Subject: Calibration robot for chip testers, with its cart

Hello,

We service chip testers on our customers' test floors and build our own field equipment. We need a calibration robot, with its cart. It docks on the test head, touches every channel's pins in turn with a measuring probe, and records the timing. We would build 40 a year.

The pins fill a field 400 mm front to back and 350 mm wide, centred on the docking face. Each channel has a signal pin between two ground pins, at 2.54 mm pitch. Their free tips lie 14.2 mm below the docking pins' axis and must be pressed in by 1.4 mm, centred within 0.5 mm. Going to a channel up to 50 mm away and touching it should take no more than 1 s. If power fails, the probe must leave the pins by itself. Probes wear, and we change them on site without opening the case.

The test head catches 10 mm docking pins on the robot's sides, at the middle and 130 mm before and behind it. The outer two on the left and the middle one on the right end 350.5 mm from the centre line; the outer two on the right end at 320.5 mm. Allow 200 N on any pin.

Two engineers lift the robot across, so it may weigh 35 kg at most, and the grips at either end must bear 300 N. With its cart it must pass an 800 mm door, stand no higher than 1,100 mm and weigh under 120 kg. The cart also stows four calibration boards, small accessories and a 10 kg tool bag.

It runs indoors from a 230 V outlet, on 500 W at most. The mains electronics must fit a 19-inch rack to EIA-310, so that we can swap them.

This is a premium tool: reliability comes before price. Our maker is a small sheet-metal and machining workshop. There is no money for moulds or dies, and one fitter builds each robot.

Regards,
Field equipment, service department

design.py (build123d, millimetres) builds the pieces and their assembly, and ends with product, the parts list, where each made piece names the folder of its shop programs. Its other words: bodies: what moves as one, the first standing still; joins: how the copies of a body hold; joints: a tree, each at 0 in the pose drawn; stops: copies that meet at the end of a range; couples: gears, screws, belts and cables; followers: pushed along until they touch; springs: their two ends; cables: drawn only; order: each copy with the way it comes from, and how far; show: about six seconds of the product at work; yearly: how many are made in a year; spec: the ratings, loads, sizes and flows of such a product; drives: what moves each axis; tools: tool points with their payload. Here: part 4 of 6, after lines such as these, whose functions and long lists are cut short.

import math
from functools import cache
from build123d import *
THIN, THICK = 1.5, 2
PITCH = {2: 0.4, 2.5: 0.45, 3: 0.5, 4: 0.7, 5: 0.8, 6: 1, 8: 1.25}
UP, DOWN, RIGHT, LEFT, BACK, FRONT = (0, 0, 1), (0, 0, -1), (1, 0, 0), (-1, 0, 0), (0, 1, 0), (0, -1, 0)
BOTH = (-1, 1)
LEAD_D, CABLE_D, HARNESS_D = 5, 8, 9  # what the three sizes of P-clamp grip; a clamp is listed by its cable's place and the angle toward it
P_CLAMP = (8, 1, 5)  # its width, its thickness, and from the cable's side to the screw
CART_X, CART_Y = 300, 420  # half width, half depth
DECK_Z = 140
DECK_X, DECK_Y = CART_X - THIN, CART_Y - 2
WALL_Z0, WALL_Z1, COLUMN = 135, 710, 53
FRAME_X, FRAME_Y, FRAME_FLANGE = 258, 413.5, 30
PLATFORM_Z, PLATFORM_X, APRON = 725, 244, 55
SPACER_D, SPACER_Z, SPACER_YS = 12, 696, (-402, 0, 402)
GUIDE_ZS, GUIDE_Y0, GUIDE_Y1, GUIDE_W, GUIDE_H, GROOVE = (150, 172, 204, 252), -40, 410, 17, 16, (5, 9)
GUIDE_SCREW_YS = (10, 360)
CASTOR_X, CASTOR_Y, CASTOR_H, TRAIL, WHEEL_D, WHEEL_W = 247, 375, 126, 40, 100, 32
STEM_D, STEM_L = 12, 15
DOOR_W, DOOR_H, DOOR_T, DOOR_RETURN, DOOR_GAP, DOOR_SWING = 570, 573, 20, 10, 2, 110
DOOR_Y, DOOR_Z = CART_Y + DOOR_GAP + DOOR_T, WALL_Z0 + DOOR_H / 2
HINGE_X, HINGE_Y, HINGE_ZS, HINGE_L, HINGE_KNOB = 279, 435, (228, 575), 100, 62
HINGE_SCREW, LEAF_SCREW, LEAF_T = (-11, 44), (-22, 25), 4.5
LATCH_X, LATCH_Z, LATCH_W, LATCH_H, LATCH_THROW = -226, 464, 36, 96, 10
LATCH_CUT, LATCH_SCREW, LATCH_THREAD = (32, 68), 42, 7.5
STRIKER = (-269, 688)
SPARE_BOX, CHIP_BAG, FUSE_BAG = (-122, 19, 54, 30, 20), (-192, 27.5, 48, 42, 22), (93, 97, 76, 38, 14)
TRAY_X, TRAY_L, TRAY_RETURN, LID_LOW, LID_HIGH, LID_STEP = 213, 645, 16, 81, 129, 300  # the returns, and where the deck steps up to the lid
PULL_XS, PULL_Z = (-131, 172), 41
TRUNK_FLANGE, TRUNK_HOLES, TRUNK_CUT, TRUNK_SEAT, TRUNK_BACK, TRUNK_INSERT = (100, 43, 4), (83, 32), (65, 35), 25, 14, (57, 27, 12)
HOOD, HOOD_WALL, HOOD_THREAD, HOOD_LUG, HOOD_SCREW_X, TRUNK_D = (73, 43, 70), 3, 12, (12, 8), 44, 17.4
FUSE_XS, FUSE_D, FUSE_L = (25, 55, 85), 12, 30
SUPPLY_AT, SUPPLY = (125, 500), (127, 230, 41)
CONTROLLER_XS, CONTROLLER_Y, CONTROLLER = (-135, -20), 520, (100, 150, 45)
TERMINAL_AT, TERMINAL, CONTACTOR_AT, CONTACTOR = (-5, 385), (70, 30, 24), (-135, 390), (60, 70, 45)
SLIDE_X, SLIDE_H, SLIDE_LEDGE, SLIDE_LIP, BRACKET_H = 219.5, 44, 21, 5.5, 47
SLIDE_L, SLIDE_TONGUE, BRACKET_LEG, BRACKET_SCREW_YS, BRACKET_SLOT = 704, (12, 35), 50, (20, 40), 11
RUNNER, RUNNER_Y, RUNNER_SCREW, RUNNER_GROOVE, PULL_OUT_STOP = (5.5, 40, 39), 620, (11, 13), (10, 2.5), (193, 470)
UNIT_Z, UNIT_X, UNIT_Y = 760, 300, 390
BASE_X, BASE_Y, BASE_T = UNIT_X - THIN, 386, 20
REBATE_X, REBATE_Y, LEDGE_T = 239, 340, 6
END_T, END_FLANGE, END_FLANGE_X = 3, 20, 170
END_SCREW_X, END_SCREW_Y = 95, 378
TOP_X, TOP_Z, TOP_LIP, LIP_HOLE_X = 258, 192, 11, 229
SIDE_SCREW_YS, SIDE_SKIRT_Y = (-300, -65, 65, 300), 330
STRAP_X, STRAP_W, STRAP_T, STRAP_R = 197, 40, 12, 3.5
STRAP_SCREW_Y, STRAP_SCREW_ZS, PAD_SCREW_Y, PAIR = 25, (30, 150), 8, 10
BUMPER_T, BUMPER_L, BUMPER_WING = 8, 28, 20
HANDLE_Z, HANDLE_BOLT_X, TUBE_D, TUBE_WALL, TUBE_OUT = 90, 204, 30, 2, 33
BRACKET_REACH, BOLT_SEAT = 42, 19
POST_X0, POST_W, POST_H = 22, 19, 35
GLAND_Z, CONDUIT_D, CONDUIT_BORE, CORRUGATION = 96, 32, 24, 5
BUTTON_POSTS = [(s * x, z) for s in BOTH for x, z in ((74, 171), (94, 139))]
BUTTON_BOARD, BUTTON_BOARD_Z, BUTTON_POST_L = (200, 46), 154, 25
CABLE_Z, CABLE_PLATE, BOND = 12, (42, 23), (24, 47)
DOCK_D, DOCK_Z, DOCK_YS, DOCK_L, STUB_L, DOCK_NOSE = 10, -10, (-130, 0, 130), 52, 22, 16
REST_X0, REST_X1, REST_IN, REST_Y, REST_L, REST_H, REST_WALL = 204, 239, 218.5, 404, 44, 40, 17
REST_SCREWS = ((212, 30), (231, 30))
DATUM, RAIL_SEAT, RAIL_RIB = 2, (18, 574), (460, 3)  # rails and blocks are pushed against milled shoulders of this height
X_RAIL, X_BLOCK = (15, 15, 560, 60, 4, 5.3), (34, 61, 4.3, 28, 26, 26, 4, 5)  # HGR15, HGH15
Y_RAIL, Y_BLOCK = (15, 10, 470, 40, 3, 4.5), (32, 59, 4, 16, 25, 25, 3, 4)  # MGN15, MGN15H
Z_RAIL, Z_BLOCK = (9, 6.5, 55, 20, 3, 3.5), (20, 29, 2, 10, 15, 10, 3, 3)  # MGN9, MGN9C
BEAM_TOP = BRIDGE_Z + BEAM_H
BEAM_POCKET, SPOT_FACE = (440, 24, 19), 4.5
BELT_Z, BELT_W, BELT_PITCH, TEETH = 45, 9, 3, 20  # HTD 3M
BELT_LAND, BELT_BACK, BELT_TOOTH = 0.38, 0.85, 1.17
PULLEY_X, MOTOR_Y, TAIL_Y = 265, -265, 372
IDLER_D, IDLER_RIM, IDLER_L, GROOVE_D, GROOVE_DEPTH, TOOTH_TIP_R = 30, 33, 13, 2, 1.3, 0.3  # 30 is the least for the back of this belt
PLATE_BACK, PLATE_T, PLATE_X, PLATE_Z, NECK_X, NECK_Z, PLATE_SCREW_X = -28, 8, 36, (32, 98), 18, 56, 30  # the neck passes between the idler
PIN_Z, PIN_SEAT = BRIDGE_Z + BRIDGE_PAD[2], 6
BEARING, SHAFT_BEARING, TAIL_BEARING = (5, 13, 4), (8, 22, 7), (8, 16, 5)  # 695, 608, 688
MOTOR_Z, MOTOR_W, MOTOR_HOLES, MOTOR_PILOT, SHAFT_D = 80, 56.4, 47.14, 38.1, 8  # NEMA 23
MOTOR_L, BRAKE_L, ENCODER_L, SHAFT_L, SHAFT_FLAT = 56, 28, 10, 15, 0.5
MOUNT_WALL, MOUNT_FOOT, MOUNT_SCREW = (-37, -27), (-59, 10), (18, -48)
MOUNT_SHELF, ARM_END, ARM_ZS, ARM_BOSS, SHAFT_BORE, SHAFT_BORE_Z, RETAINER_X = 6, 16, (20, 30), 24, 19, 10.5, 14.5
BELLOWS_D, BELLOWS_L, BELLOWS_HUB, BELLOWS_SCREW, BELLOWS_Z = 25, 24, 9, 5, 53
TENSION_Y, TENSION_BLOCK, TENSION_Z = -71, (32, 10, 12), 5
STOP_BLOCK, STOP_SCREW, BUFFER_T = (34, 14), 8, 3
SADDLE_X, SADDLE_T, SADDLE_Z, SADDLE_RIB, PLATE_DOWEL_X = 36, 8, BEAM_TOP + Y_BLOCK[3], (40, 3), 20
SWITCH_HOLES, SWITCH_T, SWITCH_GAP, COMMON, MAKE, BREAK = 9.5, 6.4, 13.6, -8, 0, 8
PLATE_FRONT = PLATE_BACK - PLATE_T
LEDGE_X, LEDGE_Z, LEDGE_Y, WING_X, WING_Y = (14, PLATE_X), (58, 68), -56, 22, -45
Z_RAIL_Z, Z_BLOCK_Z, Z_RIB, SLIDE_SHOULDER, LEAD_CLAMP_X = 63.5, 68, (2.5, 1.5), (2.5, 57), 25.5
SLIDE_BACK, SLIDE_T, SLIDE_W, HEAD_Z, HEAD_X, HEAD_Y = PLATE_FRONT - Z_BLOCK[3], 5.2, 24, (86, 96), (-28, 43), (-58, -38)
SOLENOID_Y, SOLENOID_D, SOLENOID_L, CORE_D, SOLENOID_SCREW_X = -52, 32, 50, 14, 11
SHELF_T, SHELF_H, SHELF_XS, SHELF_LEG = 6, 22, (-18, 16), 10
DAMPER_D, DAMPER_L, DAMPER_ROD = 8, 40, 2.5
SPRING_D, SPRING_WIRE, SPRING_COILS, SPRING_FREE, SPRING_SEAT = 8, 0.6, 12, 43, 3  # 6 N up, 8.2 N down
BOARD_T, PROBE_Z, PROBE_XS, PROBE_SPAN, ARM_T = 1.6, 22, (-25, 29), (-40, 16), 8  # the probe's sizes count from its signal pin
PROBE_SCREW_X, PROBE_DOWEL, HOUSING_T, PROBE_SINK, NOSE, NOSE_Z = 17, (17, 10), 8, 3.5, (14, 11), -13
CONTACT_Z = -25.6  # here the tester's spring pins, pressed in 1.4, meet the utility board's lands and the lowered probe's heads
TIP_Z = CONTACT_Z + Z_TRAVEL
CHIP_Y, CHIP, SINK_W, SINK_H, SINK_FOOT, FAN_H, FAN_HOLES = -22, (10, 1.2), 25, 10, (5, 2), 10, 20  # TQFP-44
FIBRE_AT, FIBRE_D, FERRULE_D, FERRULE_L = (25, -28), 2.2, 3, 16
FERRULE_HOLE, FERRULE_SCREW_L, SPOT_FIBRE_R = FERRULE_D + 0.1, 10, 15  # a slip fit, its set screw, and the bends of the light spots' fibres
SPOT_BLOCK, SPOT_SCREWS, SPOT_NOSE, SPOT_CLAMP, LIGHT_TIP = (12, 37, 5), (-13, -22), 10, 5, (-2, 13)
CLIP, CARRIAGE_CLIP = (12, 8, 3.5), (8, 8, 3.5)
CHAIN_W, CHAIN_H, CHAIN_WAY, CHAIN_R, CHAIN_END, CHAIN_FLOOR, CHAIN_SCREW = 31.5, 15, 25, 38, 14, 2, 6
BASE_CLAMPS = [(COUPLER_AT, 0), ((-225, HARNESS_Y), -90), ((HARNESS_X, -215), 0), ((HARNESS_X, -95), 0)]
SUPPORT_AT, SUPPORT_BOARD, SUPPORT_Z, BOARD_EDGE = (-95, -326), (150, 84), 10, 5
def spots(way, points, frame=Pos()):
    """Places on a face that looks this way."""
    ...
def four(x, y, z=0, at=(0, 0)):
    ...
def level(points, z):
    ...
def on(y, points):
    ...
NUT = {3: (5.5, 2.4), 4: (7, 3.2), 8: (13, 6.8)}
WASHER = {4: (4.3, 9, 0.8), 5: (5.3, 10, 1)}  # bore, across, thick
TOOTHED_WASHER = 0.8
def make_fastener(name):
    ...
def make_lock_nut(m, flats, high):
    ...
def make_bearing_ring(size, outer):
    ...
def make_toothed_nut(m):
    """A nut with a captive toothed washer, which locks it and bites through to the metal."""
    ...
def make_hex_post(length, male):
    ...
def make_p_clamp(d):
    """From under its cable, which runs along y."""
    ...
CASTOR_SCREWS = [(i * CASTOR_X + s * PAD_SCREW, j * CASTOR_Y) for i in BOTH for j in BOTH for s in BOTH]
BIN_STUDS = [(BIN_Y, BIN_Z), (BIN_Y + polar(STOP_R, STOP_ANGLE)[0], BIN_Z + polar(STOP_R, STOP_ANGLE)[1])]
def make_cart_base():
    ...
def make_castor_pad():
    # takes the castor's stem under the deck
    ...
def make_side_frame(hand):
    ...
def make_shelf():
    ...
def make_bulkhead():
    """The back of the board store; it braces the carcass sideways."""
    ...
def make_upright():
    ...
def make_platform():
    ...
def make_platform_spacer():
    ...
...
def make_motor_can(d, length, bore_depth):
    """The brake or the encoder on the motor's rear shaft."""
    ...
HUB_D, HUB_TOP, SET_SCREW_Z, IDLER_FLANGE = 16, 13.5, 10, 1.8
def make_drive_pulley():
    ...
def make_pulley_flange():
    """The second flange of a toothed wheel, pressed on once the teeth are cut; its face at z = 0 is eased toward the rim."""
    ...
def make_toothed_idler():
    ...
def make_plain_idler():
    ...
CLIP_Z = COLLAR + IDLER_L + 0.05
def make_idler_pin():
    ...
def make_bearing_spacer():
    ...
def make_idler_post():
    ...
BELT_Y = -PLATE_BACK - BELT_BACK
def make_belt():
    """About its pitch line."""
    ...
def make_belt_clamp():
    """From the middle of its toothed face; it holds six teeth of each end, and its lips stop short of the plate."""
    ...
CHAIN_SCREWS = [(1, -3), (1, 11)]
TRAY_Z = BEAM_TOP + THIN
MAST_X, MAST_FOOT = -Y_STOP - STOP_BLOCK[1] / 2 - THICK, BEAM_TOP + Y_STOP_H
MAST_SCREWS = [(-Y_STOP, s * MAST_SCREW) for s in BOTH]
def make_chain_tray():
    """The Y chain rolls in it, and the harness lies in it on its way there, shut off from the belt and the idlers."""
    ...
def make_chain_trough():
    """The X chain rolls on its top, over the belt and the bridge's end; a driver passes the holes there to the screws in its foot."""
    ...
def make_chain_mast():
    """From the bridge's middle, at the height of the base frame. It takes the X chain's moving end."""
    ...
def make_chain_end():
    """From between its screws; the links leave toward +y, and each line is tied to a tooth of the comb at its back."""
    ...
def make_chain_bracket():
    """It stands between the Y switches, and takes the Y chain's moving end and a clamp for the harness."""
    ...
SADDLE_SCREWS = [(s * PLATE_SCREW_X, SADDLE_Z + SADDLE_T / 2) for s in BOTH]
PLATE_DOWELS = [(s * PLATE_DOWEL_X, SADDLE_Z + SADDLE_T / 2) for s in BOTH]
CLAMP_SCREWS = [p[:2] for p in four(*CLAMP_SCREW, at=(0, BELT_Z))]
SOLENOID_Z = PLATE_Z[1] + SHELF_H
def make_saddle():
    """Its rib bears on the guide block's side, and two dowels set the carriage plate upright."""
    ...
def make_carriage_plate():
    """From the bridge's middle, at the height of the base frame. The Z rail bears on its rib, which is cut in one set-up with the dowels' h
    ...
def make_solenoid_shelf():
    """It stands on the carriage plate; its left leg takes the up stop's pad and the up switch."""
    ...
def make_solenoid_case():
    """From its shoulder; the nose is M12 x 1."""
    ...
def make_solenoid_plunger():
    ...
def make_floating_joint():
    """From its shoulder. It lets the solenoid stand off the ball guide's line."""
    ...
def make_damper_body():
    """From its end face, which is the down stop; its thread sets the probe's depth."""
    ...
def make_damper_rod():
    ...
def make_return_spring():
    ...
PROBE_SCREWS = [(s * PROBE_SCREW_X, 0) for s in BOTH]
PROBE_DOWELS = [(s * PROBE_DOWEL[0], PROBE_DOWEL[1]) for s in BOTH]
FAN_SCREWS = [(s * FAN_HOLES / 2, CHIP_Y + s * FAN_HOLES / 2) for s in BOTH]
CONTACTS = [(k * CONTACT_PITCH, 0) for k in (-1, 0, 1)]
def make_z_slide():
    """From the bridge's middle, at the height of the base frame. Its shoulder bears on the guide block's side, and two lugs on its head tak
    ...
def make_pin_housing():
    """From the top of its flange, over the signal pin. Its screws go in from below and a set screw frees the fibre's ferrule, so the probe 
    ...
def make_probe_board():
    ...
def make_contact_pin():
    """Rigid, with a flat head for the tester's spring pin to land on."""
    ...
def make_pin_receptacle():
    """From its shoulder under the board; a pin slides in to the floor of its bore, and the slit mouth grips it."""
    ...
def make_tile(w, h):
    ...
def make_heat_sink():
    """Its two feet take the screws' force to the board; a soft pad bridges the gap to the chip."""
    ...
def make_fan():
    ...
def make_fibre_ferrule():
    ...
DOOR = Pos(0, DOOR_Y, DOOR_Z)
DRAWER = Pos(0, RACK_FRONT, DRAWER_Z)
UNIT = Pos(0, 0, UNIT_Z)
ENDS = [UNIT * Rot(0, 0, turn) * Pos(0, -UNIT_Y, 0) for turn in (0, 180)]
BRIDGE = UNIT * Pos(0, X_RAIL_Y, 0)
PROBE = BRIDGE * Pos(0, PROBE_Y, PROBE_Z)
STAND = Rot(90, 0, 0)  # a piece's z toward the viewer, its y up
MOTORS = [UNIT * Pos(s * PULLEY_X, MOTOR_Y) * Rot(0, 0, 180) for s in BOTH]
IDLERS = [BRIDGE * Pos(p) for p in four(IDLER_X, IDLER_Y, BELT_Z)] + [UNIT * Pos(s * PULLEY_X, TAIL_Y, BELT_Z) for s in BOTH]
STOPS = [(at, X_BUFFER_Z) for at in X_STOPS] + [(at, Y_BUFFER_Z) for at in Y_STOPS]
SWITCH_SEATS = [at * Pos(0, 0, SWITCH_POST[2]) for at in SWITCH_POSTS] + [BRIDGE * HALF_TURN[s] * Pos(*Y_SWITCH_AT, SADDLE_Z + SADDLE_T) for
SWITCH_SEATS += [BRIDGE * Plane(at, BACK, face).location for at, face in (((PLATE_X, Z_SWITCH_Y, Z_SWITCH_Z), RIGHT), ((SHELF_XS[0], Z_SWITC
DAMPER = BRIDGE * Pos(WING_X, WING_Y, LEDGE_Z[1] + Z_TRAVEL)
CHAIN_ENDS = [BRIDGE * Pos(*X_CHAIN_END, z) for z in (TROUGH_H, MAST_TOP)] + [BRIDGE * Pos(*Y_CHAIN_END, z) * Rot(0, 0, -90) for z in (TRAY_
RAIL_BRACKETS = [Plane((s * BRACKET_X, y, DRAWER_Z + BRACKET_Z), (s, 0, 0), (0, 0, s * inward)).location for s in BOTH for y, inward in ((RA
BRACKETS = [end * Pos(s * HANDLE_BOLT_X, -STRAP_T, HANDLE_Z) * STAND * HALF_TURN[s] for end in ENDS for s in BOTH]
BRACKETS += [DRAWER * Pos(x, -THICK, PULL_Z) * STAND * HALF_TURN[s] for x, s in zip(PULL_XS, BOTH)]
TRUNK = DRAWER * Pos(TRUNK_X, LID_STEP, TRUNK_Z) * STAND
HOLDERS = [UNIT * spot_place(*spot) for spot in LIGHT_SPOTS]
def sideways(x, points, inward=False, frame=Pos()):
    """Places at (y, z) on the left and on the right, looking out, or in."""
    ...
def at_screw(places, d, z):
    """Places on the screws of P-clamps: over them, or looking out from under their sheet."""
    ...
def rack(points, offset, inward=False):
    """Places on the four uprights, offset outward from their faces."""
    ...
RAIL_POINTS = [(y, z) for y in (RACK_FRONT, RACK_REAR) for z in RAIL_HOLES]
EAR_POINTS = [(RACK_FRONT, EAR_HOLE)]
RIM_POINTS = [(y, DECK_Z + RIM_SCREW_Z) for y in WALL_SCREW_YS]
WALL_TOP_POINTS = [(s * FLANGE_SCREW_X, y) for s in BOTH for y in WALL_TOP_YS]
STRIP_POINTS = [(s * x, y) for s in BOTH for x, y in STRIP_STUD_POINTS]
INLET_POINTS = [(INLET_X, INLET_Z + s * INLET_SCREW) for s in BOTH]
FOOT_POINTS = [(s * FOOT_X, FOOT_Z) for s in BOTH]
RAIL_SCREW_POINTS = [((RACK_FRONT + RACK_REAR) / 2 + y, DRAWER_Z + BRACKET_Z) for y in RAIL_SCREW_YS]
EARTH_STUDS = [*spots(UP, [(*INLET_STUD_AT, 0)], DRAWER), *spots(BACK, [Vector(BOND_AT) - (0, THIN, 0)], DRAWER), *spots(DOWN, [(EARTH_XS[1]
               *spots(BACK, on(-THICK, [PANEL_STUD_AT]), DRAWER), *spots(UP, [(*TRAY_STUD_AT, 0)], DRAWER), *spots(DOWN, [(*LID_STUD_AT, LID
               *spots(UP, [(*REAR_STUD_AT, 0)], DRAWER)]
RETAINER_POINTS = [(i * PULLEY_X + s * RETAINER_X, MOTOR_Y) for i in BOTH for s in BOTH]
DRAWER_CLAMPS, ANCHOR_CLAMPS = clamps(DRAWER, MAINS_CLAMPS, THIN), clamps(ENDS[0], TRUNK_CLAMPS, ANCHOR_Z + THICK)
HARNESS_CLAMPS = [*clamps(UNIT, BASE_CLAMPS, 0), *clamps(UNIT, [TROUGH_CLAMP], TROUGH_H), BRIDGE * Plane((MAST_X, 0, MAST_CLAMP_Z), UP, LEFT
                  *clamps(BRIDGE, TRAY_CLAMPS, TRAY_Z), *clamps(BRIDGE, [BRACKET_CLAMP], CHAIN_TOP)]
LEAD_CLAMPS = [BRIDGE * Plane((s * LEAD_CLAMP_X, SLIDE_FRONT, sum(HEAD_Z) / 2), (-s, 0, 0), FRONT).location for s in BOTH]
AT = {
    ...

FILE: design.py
    "Bearing inner ring": [at * Pos(0, 0, z) for at in IDLERS for z in (-IDLER_L / 2, IDLER_L / 2 - BEARING[2])],
    "Bearing outer ring": [at * Pos(0, 0, z) for at in IDLERS for z in (-IDLER_L / 2, IDLER_L / 2 - BEARING[2])],
    "Bearing spacer": IDLERS,
    "Belt": [BRIDGE * Pos(0, -BELT_Y, BELT_Z)],
    "Belt clamp": [BRIDGE * Pos(0, BELT_LAND - BELT_Y, BELT_Z)],
    "Chain trough": [UNIT], "Chain mast": [BRIDGE], "Chain end": CHAIN_ENDS,
    "Chain tray": [BRIDGE * Pos(0, 0, BEAM_TOP)],
    "Saddle": [BRIDGE * Pos(0, 0, SADDLE_Z)],
    "Chain bracket": [BRIDGE * Pos(0, 0, SADDLE_Z + SADDLE_T)],
    "Carriage plate": [BRIDGE],
    "Z rail": [BRIDGE * Pos(0, PLATE_FRONT, Z_RAIL_Z) * STAND], "Z guide block": [BRIDGE * Pos(0, PLATE_FRONT, Z_BLOCK_Z) * STAND],
    "Z slide": [BRIDGE],
    "Solenoid shelf": [BRIDGE * Pos(0, 0, PLATE_Z[1])],
    "Solenoid case": [BRIDGE * Pos(0, SOLENOID_Y, SOLENOID_Z)], "Solenoid plunger": [BRIDGE * Pos(0, SOLENOID_Y, SOLENOID_Z)],
    "Floating joint": [BRIDGE * Pos(0, SOLENOID_Y, HEAD_Z[1])],
    "Damper body": [DAMPER], "Damper rod": [DAMPER], "Damper nut": [BRIDGE * Pos(WING_X, WING_Y, HEAD_Z[1])],
    "Return spring": [BRIDGE * Pos(-WING_X, WING_Y, LEDGE_Z[1] - SPRING_SEAT)],
    "Pin housing": [PROBE], "Probe board": [PROBE],
    "Contact pin": [PROBE * Pos(*p, TIP_Z - PROBE_Z) for p in CONTACTS],
    "Pin receptacle": [PROBE * Pos(*p) for p in CONTACTS],
    "Probe chip": [PROBE * Pos(0, CHIP_Y, BOARD_T)],
    "Thermal pad": [PROBE * Pos(0, CHIP_Y, BOARD_T + CHIP[1])],
    "Heat sink": [PROBE * Pos(0, CHIP_Y, BOARD_T + SINK_FOOT[1])],
    "Probe fan": [PROBE * Pos(0, CHIP_Y, BOARD_T + SINK_FOOT[1] + SINK_H)],
    "Fibre ferrule": [PROBE * Pos(*FIBRE_AT, -HOUSING_T)],
}

# Screws on the gantry, the castors' stems and the threads of solenoid and floating joint are set with medium thread locker.
FASTENERS = {
    "Castor screw": ("ISO7380 M6x12", spots(UP, [(x, y, DECK_Z + THIN * (abs(x) > FRAME_X)) for x, y in CASTOR_SCREWS])),
    "Rim nut": ("CLINCH M4", sideways(DECK_X - THICK, RIM_POINTS, inward=True)),
    "Frame nut": ("CLINCH M4", spots(DOWN, level(WALL_TOP_POINTS, WALL_Z1 - 2 * THIN))),
    "Wall screw": ("ISO7380 M4x8", sideways(CART_X, RIM_POINTS) + spots(UP, level(WALL_TOP_POINTS, WALL_Z1))),
    "Rack nut": ("CLINCH M5", rack(RAIL_POINTS + EAR_POINTS, -THICK, inward=True)),
    "Rack screw": ("ISO7380 M5x8", rack(RAIL_POINTS, THICK)),
    "Ear screw": ("ISO4762 M5x10", rack(EAR_POINTS, THICK + 1)),
    "Ear washer": ("ISO7089 M5", rack(EAR_POINTS, THICK)),
    "Bracket nut": ("CLINCH M4", [place for at in RAIL_BRACKETS for place in spots(RIGHT, [(THICK, y, 0) for y in BRACKET_SCREW_YS], at)]),
    "Bracket screw": ("ISO7380 M4x8", sideways(SLIDE_X, RAIL_SCREW_POINTS, inward=True)),
    "Runner nut": ("CLINCH M4", sideways(TRAY_X - THIN, RUNNER_SCREWS, inward=True, frame=DRAWER)),
    "Runner screw": ("ISO10642 M4x10", sideways(TRAY_X + RUNNER[0], RUNNER_SCREWS, frame=DRAWER)),
    "Pull-out nut": ("CLINCH M4", spots(UP, level(PULL_OUT_STOPS, THIN), DRAWER)),
    "Pull-out screw": ("ISO4762 M4x6", spots(DOWN, level(PULL_OUT_STOPS, 0), DRAWER)),
    "Flange stud": ("STUD M4x10", spots(BACK, on(-THICK, FLANGE_STUDS), DRAWER)),
    "Flange nut": ("ISO4032 M4", spots(BACK, on(THIN, FLANGE_STUDS), DRAWER)),
    "Guide screw": ("ISO7380 M3x8", sideways(FRAME_X + THIN, [(y, z) for z in GUIDE_ZS for y in GUIDE_SCREW_YS])),
    "Stud screw": ("ISO7380 M5x10", sideways(FRAME_X + THIN, BIN_STUDS)),
    "Inner spacer screw": ("ISO7380 M5x8", sideways(PLATFORM_X - THICK, [(y, SPACER_Z) for y in SPACER_YS], inward=True)),
    "Outer spacer screw": ("ISO7380 M5x8", sideways(FRAME_X + THIN, [(y, SPACER_Z) for y in SPACER_YS])),
    "Rest screw": ("ISO7380 M5x8", spots(DOWN, [p for x, y in REST_SCREWS for p in four(x, REST_Y - y, PLATFORM_Z - THICK)])),
    "Right column nut": ("CLINCH M4", spots(FRONT, on(CART_Y - THIN, COLUMN_SCREWS[1]))),
    "Left column nut": ("CLINCH M4", spots(FRONT, on(CART_Y - THIN, COLUMN_SCREWS[-1]))),
    "Hinge screw": ("ISO7380 M4x8", spots(BACK, on(CART_Y + 3, COLUMN_SCREWS[1]))),
    "Keeper screw": ("ISO7380 M4x6", spots(BACK, on(CART_Y + THIN, COLUMN_SCREWS[-1][:2]) + on(CART_Y, [STRIKER]))),  # the third only closes its hole, at the top of the column
    "Door screw": ("ISO7380 M4x10", spots(BACK, on(DOOR_Y, LEAF_SCREWS))),
    "Latch screw": ("ISO7380 M3x8", spots(BACK, [(LATCH_X, DOOR_Y, LATCH_Z + s * LATCH_SCREW) for s in BOTH])),
    "Door bumper": ("FOOT 8x2", spots(BACK, [(DOOR_RETURN - DOOR_W / 2, -DOOR_T, s * (DOOR_H / 2 - 6)) for s in BOTH], DOOR)),
    "Earth stud": ("STUD M4x12", EARTH_STUDS),
    "Tray screw": ("ISO7380 M4x6", spots(DOWN, TRAY_SCREWS, DRAWER)),
    "Lid nut": ("CLINCH M3", spots(DOWN, [(x, y, z - LID_T[z] - THIN) for x, y, z in LID_SCREW_POINTS] + [(*GUARD_SCREWS[1], LID_LOW - THICK)], DRAWER)),
    "Lid screw": ("ISO7380 M3x8", spots(UP, [(x, y, z + THIN * ((x, y) in GUARD_SCREWS)) for x, y, z in (*LID_SCREW_POINTS, (*GUARD_SCREWS[1], LID_LOW))], DRAWER)),
    "Foot nut": ("CLINCH M4", spots(FRONT, on(TRAY_L - 2 * THIN, FOOT_POINTS), DRAWER)),
    "Foot screw": ("ISO7380 M4x10", spots(BACK, on(TRAY_L + 4, FOOT_POINTS), DRAWER)),
    "Inlet screw": ("ISO7380 M3x8", spots(FRONT, on(-THICK - 3, INLET_POINTS), DRAWER)),
    "Inlet nut": ("ISO4032 M3", spots(BACK, on(0, INLET_POINTS), DRAWER)),
    "Mains clamp screw": ("ISO7380 M3x8", at_screw(DRAWER_CLAMPS, CABLE_D, 2 * P_CLAMP[1])),
    "Mains clamp nut": ("CLINCH M3", at_screw(DRAWER_CLAMPS, CABLE_D, -THIN)),
    "Socket screw": ("ISO7380 M4x12", spots(UP, level(TRUNK_SCREWS, TRUNK_FLANGE[2]), TRUNK)),
    "Socket nut": ("ISO4032 M4", spots(DOWN, level(TRUNK_SCREWS, -THICK), TRUNK)),
    "Hood screw": ("ISO4762 M5x16", spots(UP, [(s * HOOD_SCREW_X, 0, TRUNK_SEAT + HOOD_LUG[1]) for s in BOTH], TRUNK)),
    "Trunk clamp screw": ("ISO7380 M3x8", at_screw(ANCHOR_CLAMPS, CABLE_D, 2 * P_CLAMP[1])),
    "Trunk clamp nut": ("CLINCH M3", at_screw(ANCHOR_CLAMPS, CABLE_D, -THICK)),
    "Handle bolt": ("ISO4762 M8x30", [at * Pos(0, 0, BOLT_SEAT) for at in BRACKETS]),
    "Handle nut": ("ISO4032 M8", spots(BACK, [(x, THIN, PULL_Z) for x in PULL_XS], DRAWER)),
    "Post screw": ("ISO7380 M6x16", spots(BACK, [(s * (POST_X0 + POST_W / 2), END_T + THICK, HANDLE_Z) for s in BOTH], ENDS[0])),
    "Panel screw": ("ISO7380 M4x8", [at for end in ENDS for at in spots(BACK, [(s * STRAP_X, END_T, z) for s in BOTH for z in STRAP_SCREW_ZS], end)]),
    "Panel nut": ("CLINCH M4", [at for end in ENDS for at in spots(UP, [(s * END_SCREW_X, UNIT_Y - END_SCREW_Y, END_T) for s in BOTH], end)]),
    "Flange screw": ("ISO4762 M4x12", spots(DOWN, four(END_SCREW_X, END_SCREW_Y, -LEDGE_T), UNIT)),
    "Strap screw": ("ISO10642 M5x20", spots(DOWN, level(STRAP_SCREWS, -BASE_T), UNIT)),
    "Pad screw": ("ISO7380 M4x12", spots(UP, level(PAD_SCREWS, TOP_Z + BUMPER_T - 3), UNIT) + spots(DOWN, level(PAD_SCREWS, 3 - BUMPER_T - BASE_T), UNIT)),
    "Cover screw": ("ISO7380 M4x8", sideways(UNIT_X, [(y, DOCK_Z) for y in SIDE_SCREW_YS], frame=UNIT)),
    "Strip stud": ("STUD M3x8", spots(DOWN, level(STRIP_POINTS, TOP_Z + THIN), UNIT)),
    "Strip nut": ("ISO4032 M3", spots(DOWN, level(STRIP_POINTS, TOP_Z - THIN), UNIT)),
    "Button post screw": ("ISO7380 M3x8", spots(FRONT, on(0, BUTTON_POSTS), ENDS[0])),
    "Button board screw": ("ISO7380 M3x6", spots(BACK, on(END_T + BUTTON_POST_L + BOARD_T, BUTTON_POSTS), ENDS[0])),
    "Bond screw": ("ISO7380 M3x10", spots(FRONT, on(0, [BOND]), ENDS[0])),
    "Support board screw": ("ISO7380 M3x6", spots(UP, board_holes(SUPPORT_BOARD, SUPPORT_AT, SUPPORT_Z + BOARD_T), UNIT)),
    "Utility screw": ("ISO7380 M3x12", spots(DOWN, level(UTILITY_SCREWS, CONTACT_Z), UNIT)),
    "Utility dowel": ("ISO2338 2.5x16", spots(UP, level(UTILITY_DOWELS, CONTACT_Z - 1), UNIT)),
    "Module screw": ("ISO4762 M3x10", spots(UP, level(FIBRE_BOX_SCREWS, 3), UNIT)),
    "Holder screw": ("ISO10642 M3x12", spots(UP, level(SPOT_SCREW_POINTS, SPOT_BLOCK[2]), UNIT)),
    "Tip set screw": ("ISO4026 M3x4", [place for at in HOLDERS for place in spots(RIGHT, [(FERRULE_D / 2 + 4, SPOT_CLAMP, SPOT_BLOCK[2] / 2)], at)]),
    "X rail screw": ("ISO4762 M4x20", spots(UP, level(X_RAIL_SCREWS, X_RAIL[1] - X_RAIL[5] - DATUM), UNIT)),
    "Y rail screw": ("ISO4762 M3x10", spots(UP, [(x, 0, BEAM_TOP + Y_RAIL[1] - Y_RAIL[5]) for x in rail_holes(Y_RAIL)], BRIDGE)),
    "Z rail screw": ("ISO4762 M3x10", spots(FRONT, [(0, PLATE_FRONT - Z_RAIL[1] + Z_RAIL[5], Z_RAIL_Z + z) for z in rail_holes(Z_RAIL)], BRIDGE)),
    "Bridge screw": ("ISO4762 M4x30", spots(UP, level(BLOCK_SCREWS, BEAM_TOP - SPOT_FACE), BRIDGE)),
    "Chain tray screw": ("ISO7380 M3x8", spots(UP, level(TRAY_TABS, TRAY_Z), BRIDGE)),
    "Trough screw": ("ISO7380 M3x8", spots(UP, level(TROUGH_SCREWS, THICK), UNIT)),
    "Mast screw": ("ISO7380 M3x8", spots(UP, level(MAST_SCREWS, MAST_FOOT + THICK), BRIDGE)),
    "Chain end screw": ("ISO10642 M3x6", [at * Pos(s * CHAIN_SCREW, 0, CHAIN_FLOOR) for at in CHAIN_ENDS for s in BOTH]),
    "Chain end nut": ("CLINCH M3", [place for at, t in zip(CHAIN_ENDS, (THICK, THICK, THIN, THICK)) for place in spots(DOWN, [(s * CHAIN_SCREW, 0, -t) for s in BOTH], at)]),
    "Harness clamp screw": ("ISO7380 M3x8", at_screw(HARNESS_CLAMPS, HARNESS_D, 2 * P_CLAMP[1])),
    "Harness clamp nut": ("CLINCH M3", [at_screw([at], HARNESS_D, -t)[0] for at, t in zip(HARNESS_CLAMPS[len(BASE_CLAMPS):], (THICK, THICK, THIN, THIN, THICK))]),
    "Lead clamp screw": ("ISO7380 M3x8", at_screw(LEAD_CLAMPS, LEAD_D, 2 * P_CLAMP[1])),
    "Switch post screw": ("ISO4762 M4x16", spots(DOWN, level(SWITCH_POST_SCREWS, -LEDGE_T), UNIT)),
    "X stop screw": ("ISO4762 M4x16", spots(DOWN, level(X_STOP_SCREWS, -LEDGE_T), UNIT)),
    "Y stop screw": ("ISO4762 M4x16", spots(DOWN, level(Y_STOP_SCREWS, BEAM_TOP - 10), BRIDGE)),
    "Buffer": ("FOOT 10x3", [at * Pos(0, STOP_BLOCK[1] / 2, z) * STAND for at, z in STOPS]),
    "Switch screw": ("ISO4762 M2x10", [at * Pos(s * SWITCH_HOLES / 2, 0, SWITCH_T) for at in SWITCH_SEATS for s in BOTH]),
    "Mount screw": ("ISO4762 M5x20", spots(UP, level(MOUNT_SCREWS, MOUNT_FOOT[1]), UNIT)),
    "Tension block screw": ("ISO4762 M4x20", spots(UP, level(TENSION_SCREWS, TENSION_BLOCK[2]), UNIT)),
    "Tension screw": ("ISO4762 M4x25", spots(FRONT, [(s * PULLEY_X, MOTOR_Y + TENSION_Y - TENSION_BLOCK[1] / 2, TENSION_Z) for s in BOTH], UNIT)),
    "Motor screw": ("ISO4762 M4x10", [at * Pos(p) for at in MOTORS for p in four(MOTOR_HOLES / 2, MOTOR_HOLES / 2, MOTOR_Z + 5)]),
    "Pulley set screw": ("ISO4026 M4x5", [place for at in MOTORS for place in spots(FRONT, [(0, SHAFT_FLAT - SHAFT_D / 2 - 5, BELT_Z - SET_SCREW_Z)], at)]),
    "Coupling set screw": ("ISO4026 M4x8", [place for at in MOTORS for place in spots(FRONT, [(0, SHAFT_FLAT - SHAFT_D / 2 - 8, BELLOWS_Z + z) for z in BELLOWS_SCREW_ZS], at)]),
    "Retainer washer": ("ISO7089 M4", spots(UP, level(RETAINER_POINTS, ARM_ZS[1]), UNIT)),
    "Retainer screw": ("ISO7380 M4x10", spots(UP, level(RETAINER_POINTS, ARM_ZS[1] + WASHER[4][2]), UNIT)),
    "Idler post screw": ("ISO7380 M6x20", spots(DOWN, [(s * PULLEY_X, TAIL_Y, -LEDGE_T) for s in BOTH], UNIT)),
    "Idler clip": ("DIN6799 4", [at * Pos(0, 0, PIN_Z - BELT_Z + CLIP_Z + 0.05) for at in IDLERS]),
    "Saddle screw": ("ISO4762 M3x8", spots(UP, four(Y_BLOCK[5] / 2, Y_BLOCK[4] / 2, SADDLE_Z + SADDLE_T - 3.5), BRIDGE)),
    "Chain bracket screw": ("ISO7380 M3x8", spots(UP, level(CHAIN_SCREWS, SADDLE_Z + SADDLE_T + THICK), BRIDGE)),
    "Plate screw": ("ISO4762 M4x12", spots(FRONT, on(PLATE_FRONT + 4, SADDLE_SCREWS), BRIDGE)),
    "Plate dowel": ("ISO2338 3x14", spots(BACK, on(PLATE_BACK - 7, PLATE_DOWELS), BRIDGE)),
    "Clamp screw": ("ISO4762 M3x14", spots(FRONT, on(PLATE_FRONT, CLAMP_SCREWS), BRIDGE)),
    "Shelf screw": ("ISO4762 M4x30", spots(UP, [(s * SOLENOID_SCREW_X, PLATE_BACK - PLATE_T / 2, SOLENOID_Z) for s in BOTH], BRIDGE)),
    "Spring guide": ("ISO2338 4x35", spots(UP, [(-WING_X, WING_Y, LEDGE_Z[0])], BRIDGE)),
    "Damping pad": ("FOOT 8x2", spots(UP, [(SHELF_XS[0] + SHELF_LEG / 2, SOLENOID_Y, PLATE_Z[1])], BRIDGE)),
    "Slide screw": ("ISO4762 M3x8", spots(FRONT, [(x, SLIDE_BACK - SLIDE_T, z) for x, z, _ in four(Z_BLOCK[4] / 2, Z_BLOCK[5] / 2, at=(0, Z_BLOCK_Z))], BRIDGE)),

    "Probe dowel": ("ISO2338 2x12", spots(UP, level(PROBE_DOWELS, -4), PROBE)),
    "Probe screw": ("ISO4762 M3x12", spots(DOWN, level(PROBE_SCREWS, PROBE_SINK - HOUSING_T), PROBE)),
    "Fan screw": ("ISO4762 M2.5x30", spots(UP, level(FAN_SCREWS, BOARD_T + SINK_FOOT[1] + SINK_H + FAN_H), PROBE)),
    "Ferrule set screw": (f"ISO4026 M3x{FERRULE_SCREW_L}", spots(FRONT, [(FIBRE_AT[0], FIBRE_AT[1] - FERRULE_D / 2 - FERRULE_SCREW_L, -HOUSING_T / 2)], PROBE)),
}
AT |= {name: places for name, (_, places) in FASTENERS.items()}


def placed(name, piece=None):
    """All copies of a piece; a fastener is drawn from its standard's name."""
    piece = make_fastener(FASTENERS[name][0]) if piece is None else piece
    return [at * piece for at in AT[name]]


if __name__ == "__main__":
    assembly = Compound(children=[
        *placed("Cart base", make_cart_base()),  # Cart base
        *placed("Castor pad", make_castor_pad()),  # Castor pad
        *placed("Castor stem", make_castor_stem()),  # Castor stem
        *placed("Castor fork", make_castor_fork()),  # Castor fork
        *placed("Castor cap", make_castor_cap()),  # Castor cap
        *placed("Castor pedal", make_castor_pedal()),  # Castor pedal
        *placed("Castor wheel", make_castor_wheel()),  # Castor wheel
        *placed("Castor tyre", make_castor_tyre()),  # Castor tyre
        *placed("Left side frame", make_side_frame(-1)),  # Left side frame
        *placed("Right side frame", make_side_frame(1)),  # Right side frame
        *placed("Shelf", make_shelf()),  # Shelf
        *placed("Bulkhead", make_bulkhead()),  # Bulkhead
        *placed("Rack upright", make_upright()),  # Rack upright
        *placed("Platform", make_platform()),  # Platform
        *placed("Platform spacer", make_platform_spacer()),  # Platform spacer
        *placed("Left wall", make_wall(-1)),  # Left wall
        *placed("Right wall", make_wall(1)),  # Right wall
        *placed("Door", make_door()),  # Door
        *placed("Hinge frame", make_hinge_frame()),  # Hinge frame
        *placed("Hinge leaf", make_hinge_leaf()),  # Hinge leaf
        *placed("Latch case", make_latch_case()),  # Latch case
        *placed("Latch bolt", make_latch_bolt()),  # Latch bolt
        *placed("Keeper", make_keeper()),  # Keeper
        *placed("Board guide", make_board_guide()),  # Board guide
        *placed("Accessory bin", make_bin()),  # Accessory bin
        *placed("Bin stud", make_bin_stud()),  # Bin stud
        *placed("Foam insert", make_foam()),  # Foam insert
        *placed("Docking rod", make_rod()),  # Docking rod
        *placed("Guide fitting", make_guide_fitting()),  # Guide fitting
        *placed("Gauge block", make_gauge_block()),  # Gauge block
        *placed("Spare probe box", make_spare_box()),  # Spare probe box
        *placed("Chip bag", make_bag(*CHIP_BAG[2:])),  # Chip bag
        *placed("Fuse bag", make_bag(*FUSE_BAG[2:])),  # Fuse bag
        *placed("Corner rest", make_corner_rest(False)),  # Corner rest
        *placed("Locking rest", make_corner_rest(True)),  # Locking rest
        *placed("Plunger body", make_plunger_body()),  # Plunger body
        *placed("Plunger knob", make_plunger_knob()),  # Plunger knob
        *placed("Drawer rail", make_drawer_rail()),  # Drawer rail
        *placed("Rail bracket", make_rail_bracket()),  # Rail bracket
        *placed("Drawer runner", make_drawer_runner()),  # Drawer runner
        *placed("Drawer panel", make_drawer_panel()),  # Drawer panel
        *placed("Drawer tray", make_drawer_tray()),  # Drawer tray
        *placed("Drawer deck", make_drawer_deck()),  # Drawer deck
        *placed("Drawer lid", make_drawer_lid()),  # Drawer lid
        *placed("Cable guard", make_cable_guard()),  # Cable guard
        *placed("Mains inlet", make_mains_inlet()),  # Mains inlet
        *placed("Inlet boot", make_inlet_boot()),  # Inlet boot
        *placed("Mains clamp", make_p_clamp(CABLE_D)),  # Mains clamp
        *placed("Power supply", make_drawer_unit(SUPPLY, 16, 7)),  # Power supply
        *placed("Motor controller", make_drawer_unit(CONTROLLER, 16, 8)),  # Motor controller
        *placed("Fuse holder", make_fuse_holder()),  # Fuse holder
        *placed("Fuse holder nut", make_lock_nut(FUSE_D, 15, 3)),  # Fuse holder nut
        *placed("DC terminal", make_drawer_unit(TERMINAL, 12, 6)),  # DC terminal
        *placed("Contactor", make_drawer_unit(CONTACTOR, 14, 4)),  # Contactor
        *placed("Earth nut", make_toothed_nut(4)),  # Earth nut
        *placed("Drawer foot", make_rubber_foot()),  # Drawer foot
        *placed("Drawer handle tube", make_handle_tube(DRAWER_TUBE_L)),  # Drawer handle tube
        *placed("Trunk socket", make_trunk_socket()),  # Trunk socket
        *placed("Trunk plug", make_trunk_plug()),  # Trunk plug
        *placed("Conduit gland", make_conduit_gland()),  # Conduit gland
        *placed("Conduit nut", make_lock_nut(32, 38, 7)),  # Conduit nut
        *placed("Conduit", make_conduit()),  # Conduit
        *placed("Base frame", make_base_frame()),  # Base frame
        *placed("Docking pin", make_docking_pin(DOCK_L)),  # Docking pin
        *placed("Docking stub", make_docking_pin(STUB_L)),  # Docking stub
        *placed("Front panel", make_end_panel(True)),  # Front panel
        *placed("Rear panel", make_end_panel(False)),  # Rear panel
        *placed("Left strap", make_strap(-1)),  # Left strap
        *placed("Right strap", make_strap(1)),  # Right strap
        *placed("Left pad", make_pad(-1)),  # Left pad
        *placed("Right pad", make_pad(1)),  # Right pad
        *placed("Side cover", make_side_cover()),  # Side cover
        *placed("Top cover", make_top_cover()),  # Top cover
        *placed("Window strip", make_window_strip()),  # Window strip
        *placed("Window pane", make_pane()),  # Window pane
        *placed("Handle bracket", make_handle_bracket()),  # Handle bracket
        *placed("Handle post", make_handle_post()),  # Handle post
        *placed("Front handle tube", make_handle_tube(HALF_TUBE_L)),  # Front handle tube
        *placed("Rear handle tube", make_handle_tube(REAR_TUBE_L)),  # Rear handle tube
        *placed("Button plate", make_button_plate()),  # Button plate
        *placed("Button body", make_button_body()),  # Button body
        *placed("Red lens", make_button_lens()),  # Red lens
        *placed("Orange lens", make_button_lens()),  # Orange lens
        *placed("Green lens", make_button_lens()),  # Green lens
        *placed("Button nut", make_lock_nut(22, 26, 4)),  # Button nut
        *placed("Button board post", make_hex_post(BUTTON_POST_L, False)),  # Button board post
        *placed("Button board", make_button_board()),  # Button board
        *placed("Cable plate", make_cable_plate()),  # Cable plate
        *placed("Cable gland", make_cable_gland()),  # Cable gland
        *placed("Cable gland nut", make_lock_nut(12, 17, 6)),  # Cable gland nut
        *placed("Bond nut", make_toothed_nut(3)),  # Bond nut
        *placed("Calibration plug", make_calibration_plug()),  # Calibration plug
        *placed("Calibration coupler", make_calibration_coupler()),  # Calibration coupler
        *placed("Trunk bracket", make_trunk_bracket()),  # Trunk bracket
        *placed("Trunk clamp", make_p_clamp(CABLE_D)),  # Trunk clamp
        *placed("Support board post", make_hex_post(SUPPORT_Z, True)),  # Support board post
        *placed("Support board", make_support_board()),  # Support board
        *placed("Utility board", make_utility_board()),  # Utility board
        *placed("Utility spacer", make_utility_spacer()),  # Utility spacer
        *placed("Fibre module", make_fibre_module()),  # Fibre module
        *placed("Light spot holder", make_light_spot()),  # Light spot holder
        *placed("Light tip", make_light_tip()),  # Light tip
        *placed("Cable clip", make_cable_clip(CLIP)),  # Cable clip
        *placed("Carriage clip", make_cable_clip(CARRIAGE_CLIP)),  # Carriage clip
        *placed("Harness clamp", make_p_clamp(HARNESS_D)),  # Harness clamp
        *placed("Lead clamp", make_p_clamp(LEAD_D)),  # Lead clamp
        *placed("X rail", make_rail(X_RAIL)),  # X rail
        *placed("X guide block", make_block(X_RAIL, X_BLOCK)),  # X guide block
        *placed("Bridge", make_bridge()),  # Bridge
        *placed("Y rail", make_rail(Y_RAIL)),  # Y rail
        *placed("Y guide block", make_block(Y_RAIL, Y_BLOCK)),  # Y guide block
        *placed("X stop block", make_x_stop_block()),  # X stop block
        *placed("Y stop block", make_y_stop_block()),  # Y stop block
        *placed("Switch post", make_switch_post()),  # Switch post
        *placed("Switch case", make_switch_case()),  # Switch case
        *placed("Switch lever", make_switch_lever()),  # Switch lever
        *placed("Motor mount", make_motor_mount()),  # Motor mount
        *placed("Tension block", make_tension_block()),  # Tension block
        *placed("Motor stator", make_motor_stator()),  # Motor stator
        *placed("Motor rotor", make_motor_rotor()),  # Motor rotor
        *placed("Motor brake", make_motor_can(50, BRAKE_L, BRAKE_L)),  # Motor brake
        *placed("Motor encoder", make_motor_can(44, ENCODER_L, ENCODER_L - 3)),  # Motor encoder
        *placed("Bellows coupling", make_bellows_coupling()),  # Bellows coupling
        *placed("Drive shaft", make_drive_shaft()),  # Drive shaft
        *placed("Drive pulley", make_drive_pulley()),  # Drive pulley
        *placed("Pulley flange", make_pulley_flange()),  # Pulley flange
        *placed("Shaft bearing inner ring", make_bearing_ring(SHAFT_BEARING, False)),  # Shaft bearing inner ring
        *placed("Shaft bearing outer ring", make_bearing_ring(SHAFT_BEARING, True)),  # Shaft bearing outer ring
        *placed("Tail bearing inner ring", make_bearing_ring(TAIL_BEARING, False)),  # Tail bearing inner ring
        *placed("Tail bearing outer ring", make_bearing_ring(TAIL_BEARING, True)),  # Tail bearing outer ring
        *placed("Plain idler", make_plain_idler()),  # Plain idler
        *placed("Toothed idler", make_toothed_idler()),  # Toothed idler
        *placed("Idler pin", make_idler_pin()),  # Idler pin
        *placed("Idler post", make_idler_post()),  # Idler post
        *placed("Bearing inner ring", make_bearing_ring(BEARING, False)),  # Bearing inner ring
        *placed("Bearing outer ring", make_bearing_ring(BEARING, True)),  # Bearing outer ring
        *placed("Bearing spacer", make_bearing_spacer()),  # Bearing spacer
        *placed("Belt", make_belt()),  # Belt
        *placed("Belt clamp", make_belt_clamp()),  # Belt clamp
        *placed("Chain tray", make_chain_tray()),  # Chain tray
        *placed("Chain trough", make_chain_trough()),  # Chain trough
        *placed("Chain mast", make_chain_mast()),  # Chain mast
        *placed("Chain end", make_chain_end()),  # Chain end
        *placed("Saddle", make_saddle()),  # Saddle
        *placed("Chain bracket", make_chain_bracket()),  # Chain bracket
        *placed("Carriage plate", make_carriage_plate()),  # Carriage plate
        *placed("Z rail", make_rail(Z_RAIL)),  # Z rail
        *placed("Z guide block", make_block(Z_RAIL, Z_BLOCK)),  # Z guide block
        *placed("Z slide", make_z_slide()),  # Z slide
        *placed("Solenoid shelf", make_solenoid_shelf()),  # Solenoid shelf
        *placed("Solenoid case", make_solenoid_case()),  # Solenoid case
        *placed("Solenoid plunger", make_solenoid_plunger()),  # Solenoid plunger
        *placed("Floating joint", make_floating_joint()),  # Floating joint
        *placed("Damper body", make_damper_body()),  # Damper body
        *placed("Damper rod", make_damper_rod()),  # Damper rod
        *placed("Damper nut", make_lock_nut(DAMPER_D, 12, 3)),  # Damper nut
        *placed("Return spring", make_return_spring()),  # Return spring
        *placed("Pin housing", make_pin_housing()),  # Pin housing
        *placed("Probe board", make_probe_board()),  # Probe board
        *placed("Contact pin", make_contact_pin()),  # Contact pin
        *placed("Pin receptacle", make_pin_receptacle()),  # Pin receptacle
        *placed("Probe chip", make_tile(*CHIP)),  # Probe chip
        *placed("Thermal pad", make_tile(CHIP[0], 1)),  # Thermal pad
        *placed("Heat sink", make_heat_sink()),  # Heat sink
        *placed("Probe fan", make_fan()),  # Probe fan
        *placed("Fibre ferrule", make_fibre_ferrule()),  # Fibre ferrule
        *placed("Castor screw"),  # Castor screw
        *placed("Rim nut"),  # Rim nut
        *placed("Frame nut"),  # Frame nut
        *placed("Wall screw"),  # Wall screw
        *placed("Rack nut"),  # Rack nut
        *placed("Rack screw"),  # Rack screw
        *placed("Ear screw"),  # Ear screw
        *placed("Ear washer"),  # Ear washer
        *placed("Bracket nut"),  # Bracket nut
        *placed("Bracket screw"),  # Bracket screw
        *placed("Runner nut"),  # Runner nut
        *placed("Runner screw"),  # Runner screw
        *placed("Pull-out nut"),  # Pull-out nut
        *placed("Pull-out screw"),  # Pull-out screw
        *placed("Flange stud"),  # Flange stud
        *placed("Flange nut"),  # Flange nut
        *placed("Guide screw"),  # Guide screw
        *placed("Stud screw"),  # Stud screw
        *placed("Inner spacer screw"),  # Inner spacer screw
        *placed("Outer spacer screw"),  # Outer spacer screw
        *placed("Rest screw"),  # Rest screw
        *placed("Right column nut"),  # Right column nut
        *placed("Left column nut"),  # Left column nut
        *placed("Hinge screw"),  # Hinge screw
        *placed("Keeper screw"),  # Keeper screw
        *placed("Door screw"),  # Door screw
        *placed("Latch screw"),  # Latch screw
        *placed("Door bumper"),  # Door bumper
        *placed("Earth stud"),  # Earth stud
        *placed("Tray screw"),  # Tray screw
        *placed("Lid nut"),  # Lid nut
        *placed("Lid screw"),  # Lid screw
        *placed("Foot nut"),  # Foot nut
        *placed("Foot screw"),  # Foot screw
        *placed("Inlet screw"),  # Inlet screw
        *placed("Inlet nut"),  # Inlet nut
        *placed("Mains clamp screw"),  # Mains clamp screw
        *placed("Mains clamp nut"),  # Mains clamp nut
        *placed("Socket screw"),  # Socket screw
        *placed("Socket nut"),  # Socket nut
        *placed("Hood screw"),  # Hood screw
        *placed("Trunk clamp screw"),  # Trunk clamp screw
        *placed("Trunk clamp nut"),  # Trunk clamp nut
        *placed("Handle bolt"),  # Handle bolt
        *placed("Handle nut"),  # Handle nut
        *placed("Post screw"),  # Post screw
        *placed("Panel screw"),  # Panel screw
        *placed("Panel nut"),  # Panel nut
        *placed("Flange screw"),  # Flange screw
        *placed("Strap screw"),  # Strap screw
        *placed("Pad screw"),  # Pad screw
        *placed("Cover screw"),  # Cover screw
        *placed("Strip stud"),  # Strip stud
        *placed("Strip nut"),  # Strip nut
        *placed("Button post screw"),  # Button post screw
        *placed("Button board screw"),  # Button board screw
        *placed("Bond screw"),  # Bond screw
        *placed("Support board screw"),  # Support board screw
        *placed("Utility screw"),  # Utility screw
        *placed("Utility dowel"),  # Utility dowel
        *placed("Module screw"),  # Module screw
        *placed("Holder screw"),  # Holder screw
        *placed("Tip set screw"),  # Tip set screw
        *placed("X rail screw"),  # X rail screw
        *placed("Y rail screw"),  # Y rail screw
        *placed("Z rail screw"),  # Z rail screw
        *placed("Bridge screw"),  # Bridge screw
        *placed("Chain tray screw"),  # Chain tray screw
        *placed("Trough screw"),  # Trough screw
        *placed("Mast screw"),  # Mast screw
        *placed("Chain end screw"),  # Chain end screw
        *placed("Chain end nut"),  # Chain end nut
        *placed("Harness clamp screw"),  # Harness clamp screw
        *placed("Harness clamp nut"),  # Harness clamp nut
        *placed("Lead clamp screw"),  # Lead clamp screw
        *placed("Switch post screw"),  # Switch post screw
        *placed("X stop screw"),  # X stop screw
        *placed("Y stop screw"),  # Y stop screw
        *placed("Buffer"),  # Buffer
        *placed("Switch screw"),  # Switch screw
        *placed("Mount screw"),  # Mount screw
        *placed("Tension block screw"),  # Tension block screw
        *placed("Tension screw"),  # Tension screw
        *placed("Motor screw"),  # Motor screw
        *placed("Pulley set screw"),  # Pulley set screw
        *placed("Coupling set screw"),  # Coupling set screw
        *placed("Retainer washer"),  # Retainer washer
        *placed("Retainer screw"),  # Retainer screw
        *placed("Idler post screw"),  # Idler post screw
        *placed("Idler clip"),  # Idler clip
        *placed("Saddle screw"),  # Saddle screw
        *placed("Chain bracket screw"),  # Chain bracket screw
        *placed("Plate screw"),  # Plate screw
        *placed("Plate dowel"),  # Plate dowel
        *placed("Clamp screw"),  # Clamp screw
        *placed("Shelf screw"),  # Shelf screw
        *placed("Spring guide"),  # Spring guide
        *placed("Damping pad"),  # Damping pad
        *placed("Slide screw"),  # Slide screw
        *placed("Probe dowel"),  # Probe dowel
        *placed("Probe screw"),  # Probe screw
        *placed("Fan screw"),  # Fan screw
        *placed("Ferrule set screw"),  # Ferrule set screw
    ])


# ================================================================ product
STEEL, STAINLESS, HARD = "steel DC01", "stainless steel 303", "bearing steel 100Cr6"
SHAFT_STEEL = "alloy steel 42CrMo4"  # bar bought quenched and tempered, 32 to 36 HRC, for the shafts and pins that the belt pulls on
ALUMINIUM, SHEET_ALUMINIUM, PROFILE = "aluminium 6061-T6", "aluminium 5052-H32", "aluminium 6063-T6"
GREY, BLACK, DARK = "#d8d8d3 paint", "#141416 paint", "#33353b paint"
CASTOR = "swivel castor 100 x 32 with brake pedal, stem M12 x 15, 80 kg"
HINGE = "concealed cabinet hinge 100, 110 degrees, yellow zinc"
LATCH = "flush slide latch with detent"
PLUNGER = "spring index plunger M10x1 with rest position, pin 5, stroke 9"
BUTTON = "illuminated push button switch 22 mm, one make and one break contact, with LED and board pins"
SWITCH = "subminiature microswitch 20 x 10 x 6.4 with hinged roller lever, changeover with gold contacts, 30 V 0.1 A"
MOTOR = "stepper motor NEMA 23, 1.8 degrees, 1.2 N m, 2.8 A, shaft 8 x 15 with flat, with 24 V spring-applied brake of 1 N m and 1000-line encoder"
SOLENOID = "tubular push solenoid actuator 32 x 50 with thermal cut-out, 24 V 1.2 A at 25 % duty: 20 N at 8 mm, 32 N at the end; 16 N there at 12 V and 100 % duty"
DASHPOT = "hydraulic damper M8x1 with stop face and return spring, stroke 8, 25 N at 80 mm/s"
FASTENER_FINISH = {"Button post screw": GREY, "Pad screw": "blackened steel", "Door bumper": "white plastic", "Buffer": "black rubber", "Damping pad": "black rubber"}


def made(folder, material, finish, **more):
    return {"folder": folder, "material": material, "finish": finish, **more}


def bought(name, finish, material, grams, **more):
    return {"bought": name, "finish": finish, "material": material, "grams": grams, **more}


def thread(d, start, end, pitch=None, male=False):
    return {"male": male, "d": d, "pitch": pitch or PITCH[d], "from": start, "to": end}


def under(points):
    return [thread(4, p, (p[0], p[1], 6)) for p in points]


def on_top(runner):
    top, across, along, m, depth = runner[3:]
    return [thread(m, p, (p[0], p[1], top - depth)) for p in four(across / 2, along / 2, top)]


PIECES = {
    "Cart base": made("cart_base", STEEL, BLACK),
    "Castor pad": made("castor_pad", "mild steel S235", BLACK),
    "Castor stem": bought(CASTOR, "zinc steel", "mild steel S235", 105, threads=[thread(STEM_D, (0, 0, CASTOR_H), (0, 0, CASTOR_H + STEM_L), 1.75, male=True)]),
    "Castor fork": bought(CASTOR, "#7c8087 plastic", "PA6-GF30", 190),
    "Castor cap": bought(CASTOR, "#e6d83c plastic", "PP", 1),
    "Castor pedal": bought(CASTOR, "#6a6e78 plastic", "PA6-GF30", 20),
    "Castor wheel": bought(CASTOR, "#45474b plastic", "PP", 130),
    "Castor tyre": bought(CASTOR, "#6b6c6c plastic", "TPU", 120),
    "Left side frame": made("left_side_frame", STEEL, BLACK),
    "Right side frame": made("right_side_frame", STEEL, BLACK),
    "Shelf": made("shelf", STEEL, BLACK),
    "Bulkhead": made("bulkhead", STEEL, BLACK),
    "Rack upright": made("rack_upright", STEEL, BLACK),
    "Platform": made("platform", STEEL, GREY),
    "Platform spacer": made("platform_spacer", ALUMINIUM, "aluminium"),
    "Left wall": made("left_wall", STEEL, GREY),
    "Right wall": made("right_wall", STEEL, GREY),
    "Door": made("door", STEEL, GREY),
    "Hinge frame": bought(HINGE, "brass", "mild steel S235", 70),
    "Hinge leaf": bought(HINGE, "brass", "mild steel S235", 65, threads=[thread(4, (LEAF_SCREW[0], DOOR_Y - THIN - HINGE_Y, s * LEAF_SCREW[1]), (LEAF_SCREW[0], DOOR_Y - THIN - HINGE_Y - LEAF_T, s * LEAF_SCREW[1])) for s in BOTH]),
    "Latch case": bought(LATCH, "black plastic", "PC-ABS", 40, threads=[thread(3, (0, -THIN, s * LATCH_SCREW), (0, -THIN - LATCH_THREAD, s * LATCH_SCREW)) for s in BOTH]),
    "Latch bolt": bought(LATCH, "black plastic", "PC-ABS", 8),
    "Keeper": made("keeper", STEEL, "zinc steel"),
    "Board guide": made("board_guide", "ABS", "black plastic"),
    "Accessory bin": made("accessory_bin", STEEL, GREY),
    "Bin stud": made("bin_stud", STAINLESS, "stainless steel"),
    "Foam insert": made("foam_insert", "foam", "#ee7fa5 plastic"),
    "Docking rod": made("docking_rod", ALUMINIUM, "aluminium"),
    "Guide fitting": made("guide_fitting", STAINLESS, "stainless steel"),
    "Gauge block": made("gauge_block", STAINLESS, "stainless steel"),
    "Spare probe box": bought("box of spare contact pins", "white plastic", "PP", 15),
    "Chip bag": bought("shielding bag of spare probe parts", "#2b2d3a plastic", "LDPE", 12),
    "Fuse bag": bought("zip bag of spare fuses", "#f0a078 plastic", "LDPE", 8),
    "Corner rest": made("corner_rest", ALUMINIUM, "aluminium"),
    "Locking rest": made("locking_rest", ALUMINIUM, "aluminium"),
    "Plunger body": bought(PLUNGER, "stainless steel", STAINLESS, 18, threads=[thread(10, (0, 0, 0), (0, 0, -12), 1, male=True)]),
    "Plunger knob": bought(PLUNGER, "black plastic", STAINLESS, 12),
    "Drawer rail": made("drawer_rail", STEEL, GREY),
    "Rail bracket": made("rail_bracket", STEEL, GREY),
    "Drawer runner": made("drawer_runner", "acetal (POM)", "black plastic"),
    "Drawer panel": made("drawer_panel", STEEL, GREY),
    "Drawer tray": made("drawer_tray", SHEET_ALUMINIUM, "aluminium"),
    "Drawer deck": made("drawer_deck", SHEET_ALUMINIUM, "aluminium"),
    "Drawer lid": made("drawer_lid", SHEET_ALUMINIUM, "aluminium"),
    "Cable guard": made("cable_guard", STEEL, "zinc steel"),
    "Mains inlet": bought("IEC 60320 C14 mains inlet 250 V 10 A with fuse T8A", "black plastic", "PBT-GF30 V0", 25),
    "Inlet boot": bought("insulating boot for a fused IEC 60320 C14 inlet", "black rubber", "TPE", 12),
    "Mains clamp": bought("P-clamp for 8 mm cable, M3", "white plastic", "PA6", 0.5),
    "Power supply": bought("switching power supply 88-264 V AC in, 24 V 21 A 500 W out, with fan", "aluminium", SHEET_ALUMINIUM, 1300, threads=under(unit_screws((0, 0), SUPPLY))),
    "Motor controller": bought("closed-loop stepper motor controller 24 V 4 A with encoder input, brake output, serial port, sync input, and two optocoupled enabling inputs of 5 V 10 mA", "#23262b paint", SHEET_ALUMINIUM, 550, threads=under(unit_screws((0, 0), CONTROLLER))),
    "Fuse holder": bought("panel fuse holder M12x1 for 5 x 20 with slotted cap, 250 V 10 A, and its fuse: T5A, T5A, T4A", "black plastic", "PBT-GF30 V0", 8, threads=[thread(FUSE_D, (0, 0, 0), (0, 0, -10), 1, male=True)]),
    "Fuse holder nut": bought("lock nut M12x1", "black plastic", "PA6", 0.6, threads=[thread(FUSE_D, (0, 0, 0), (0, 0, 3), 1)]),
    "DC terminal": bought("DC terminal block, 6 ways 300 V 30 A, with jumper bars of 30 A over ways 1 to 4 (0 V) and 5 to 6 (24 V)", "grey plastic", "PBT-GF30 V0", 60, threads=under(unit_screws((0, 0), TERMINAL))),
    "Contactor": bought("DC contactor with force-guided make contact 30 V 25 A, coil 24 V 0.1 A", "grey plastic", "PBT-GF30 V0", 180, threads=under(unit_screws((0, 0), CONTACTOR))),
    "Earth nut": bought("hexagon nut M4 with captive toothed lock washer", "zinc steel", "mild steel S235", 1, threads=[thread(4, (0, 0, TOOTHED_WASHER), (0, 0, TOOTHED_WASHER + NUT[4][1]))]),
    "Drawer foot": bought("screw-on rubber foot 21 x 9", "black rubber", "rubber", 4),
    "Drawer handle tube": made("drawer_handle_tube", PROFILE, DARK),
    "Trunk socket": bought("rectangular connector socket, size 10 B for a panel, keyed, 42 poles and earth, 10 A", "#7c8087 paint", "aluminium A380", 170,
                           threads=[thread(5, (s * HOOD_SCREW_X, 0, TRUNK_SEAT), (s * HOOD_SCREW_X, 0, TRUNK_SEAT - 11)) for s in BOTH]),
    "Trunk plug": bought("rectangular connector plug, size 10 B with M32 entry and strain relief, keyed, 42 poles and earth, 10 A", "#7c8087 paint", "aluminium A380", 250,
                         threads=[thread(CONDUIT_D, (0, 0, HOOD[2]), (0, 0, HOOD[2] - HOOD_THREAD), 1.5)]),
    "Conduit gland": bought("conduit fitting M32x1.5 for 32 mm corrugated conduit", "black plastic", "PA6", 25, threads=[thread(32, (0, 0, 0), (0, 0, -11), 1.5, male=True)]),
    "Conduit nut": bought("lock nut M32x1.5", "black plastic", "PA6", 5, threads=[thread(32, (0, 0, 0), (0, 0, 7), 1.5)]),
    "Conduit": bought("corrugated conduit hose 32 mm", "black plastic", "PA6", 170, tube=CONDUIT_D),
    "Base frame": made("base_frame", ALUMINIUM, "aluminium"),
    "Docking pin": made("docking_pin", STAINLESS, "stainless steel"),
    "Docking stub": made("docking_stub", STAINLESS, "stainless steel"),
    "Front panel": made("front_panel", SHEET_ALUMINIUM, GREY),
    "Rear panel": made("rear_panel", SHEET_ALUMINIUM, GREY),
    "Left strap": made("left_strap", ALUMINIUM, GREY),
    "Right strap": made("right_strap", ALUMINIUM, GREY),
    "Left pad": made("left_pad", "PA12", "black plastic"),
    "Right pad": made("right_pad", "PA12", "black plastic"),
    "Side cover": made("side_cover", SHEET_ALUMINIUM, GREY),
    "Top cover": made("top_cover", SHEET_ALUMINIUM, GREY),
    "Window strip": made("window_strip", SHEET_ALUMINIUM, GREY),
    "Window pane": made("window_pane", "acrylic", "clear"),
    "Handle bracket": bought("cast end bracket for a 30 mm tubular handle", DARK, "aluminium A380", 110),
    "Handle post": made("handle_post", ALUMINIUM, DARK),
    "Front handle tube": made("front_handle_tube", PROFILE, DARK),
    "Rear handle tube": made("rear_handle_tube", PROFILE, DARK),
    "Button plate": made("button_plate", SHEET_ALUMINIUM, GREY),
    "Button body": bought(BUTTON, "black plastic", "PC", 14, threads=[thread(22, (0, 0, 0), (0, 0, -16), 1, male=True)]),
    "Red lens": bought(BUTTON, "#e0202a plastic", "PC", 2),
    "Orange lens": bought(BUTTON, "#f08a10 plastic", "PC", 2),
    "Green lens": bought(BUTTON, "#087a5a plastic", "PC", 2),
    "Button nut": bought("lock nut M22x1", "black plastic", "PA6", 2, threads=[thread(22, (0, 0, 0), (0, 0, 4), 1)]),
    "Button board post": bought("hexagon spacer M3 x 25, female at both ends", "brass", "brass C360", 4, threads=[thread(3, (0, 0, z), (0, 0, z + 7)) for z in (0, BUTTON_POST_L - 7)]),
    "Button board": made("button_board", "FR4", "green plastic"),
    "Cable plate": made("cable_plate", SHEET_ALUMINIUM, GREY),
    "Cable gland": bought("cable gland M12x1.5 with long thread, for 3 to 6.5 mm", "black plastic", "PA6", 4, threads=[thread(12, (0, 0, 0), (0, 0, -12), 1.5, male=True)]),
    "Cable gland nut": bought("lock nut M12x1.5", "black plastic", "PA6", 1, threads=[thread(12, (0, 0, 0), (0, 0, 6), 1.5)]),
    "Bond nut": bought("hexagon nut M3 with captive toothed lock washer", "zinc steel", "mild steel S235", 0.5, threads=[thread(3, (0, 0, TOOTHED_WASHER), (0, 0, TOOTHED_WASHER + NUT[3][1]))]),
    "Calibration plug": bought("shielded latching plug of the calibration cable, 50 ohm", "nickel", "zinc", 35),
    "Calibration coupler": bought("in-line coaxial coupler SMA, 50 ohm, with crimp plugs for 6.5 and 2.5 mm cable", "nickel", "brass C360", 12),
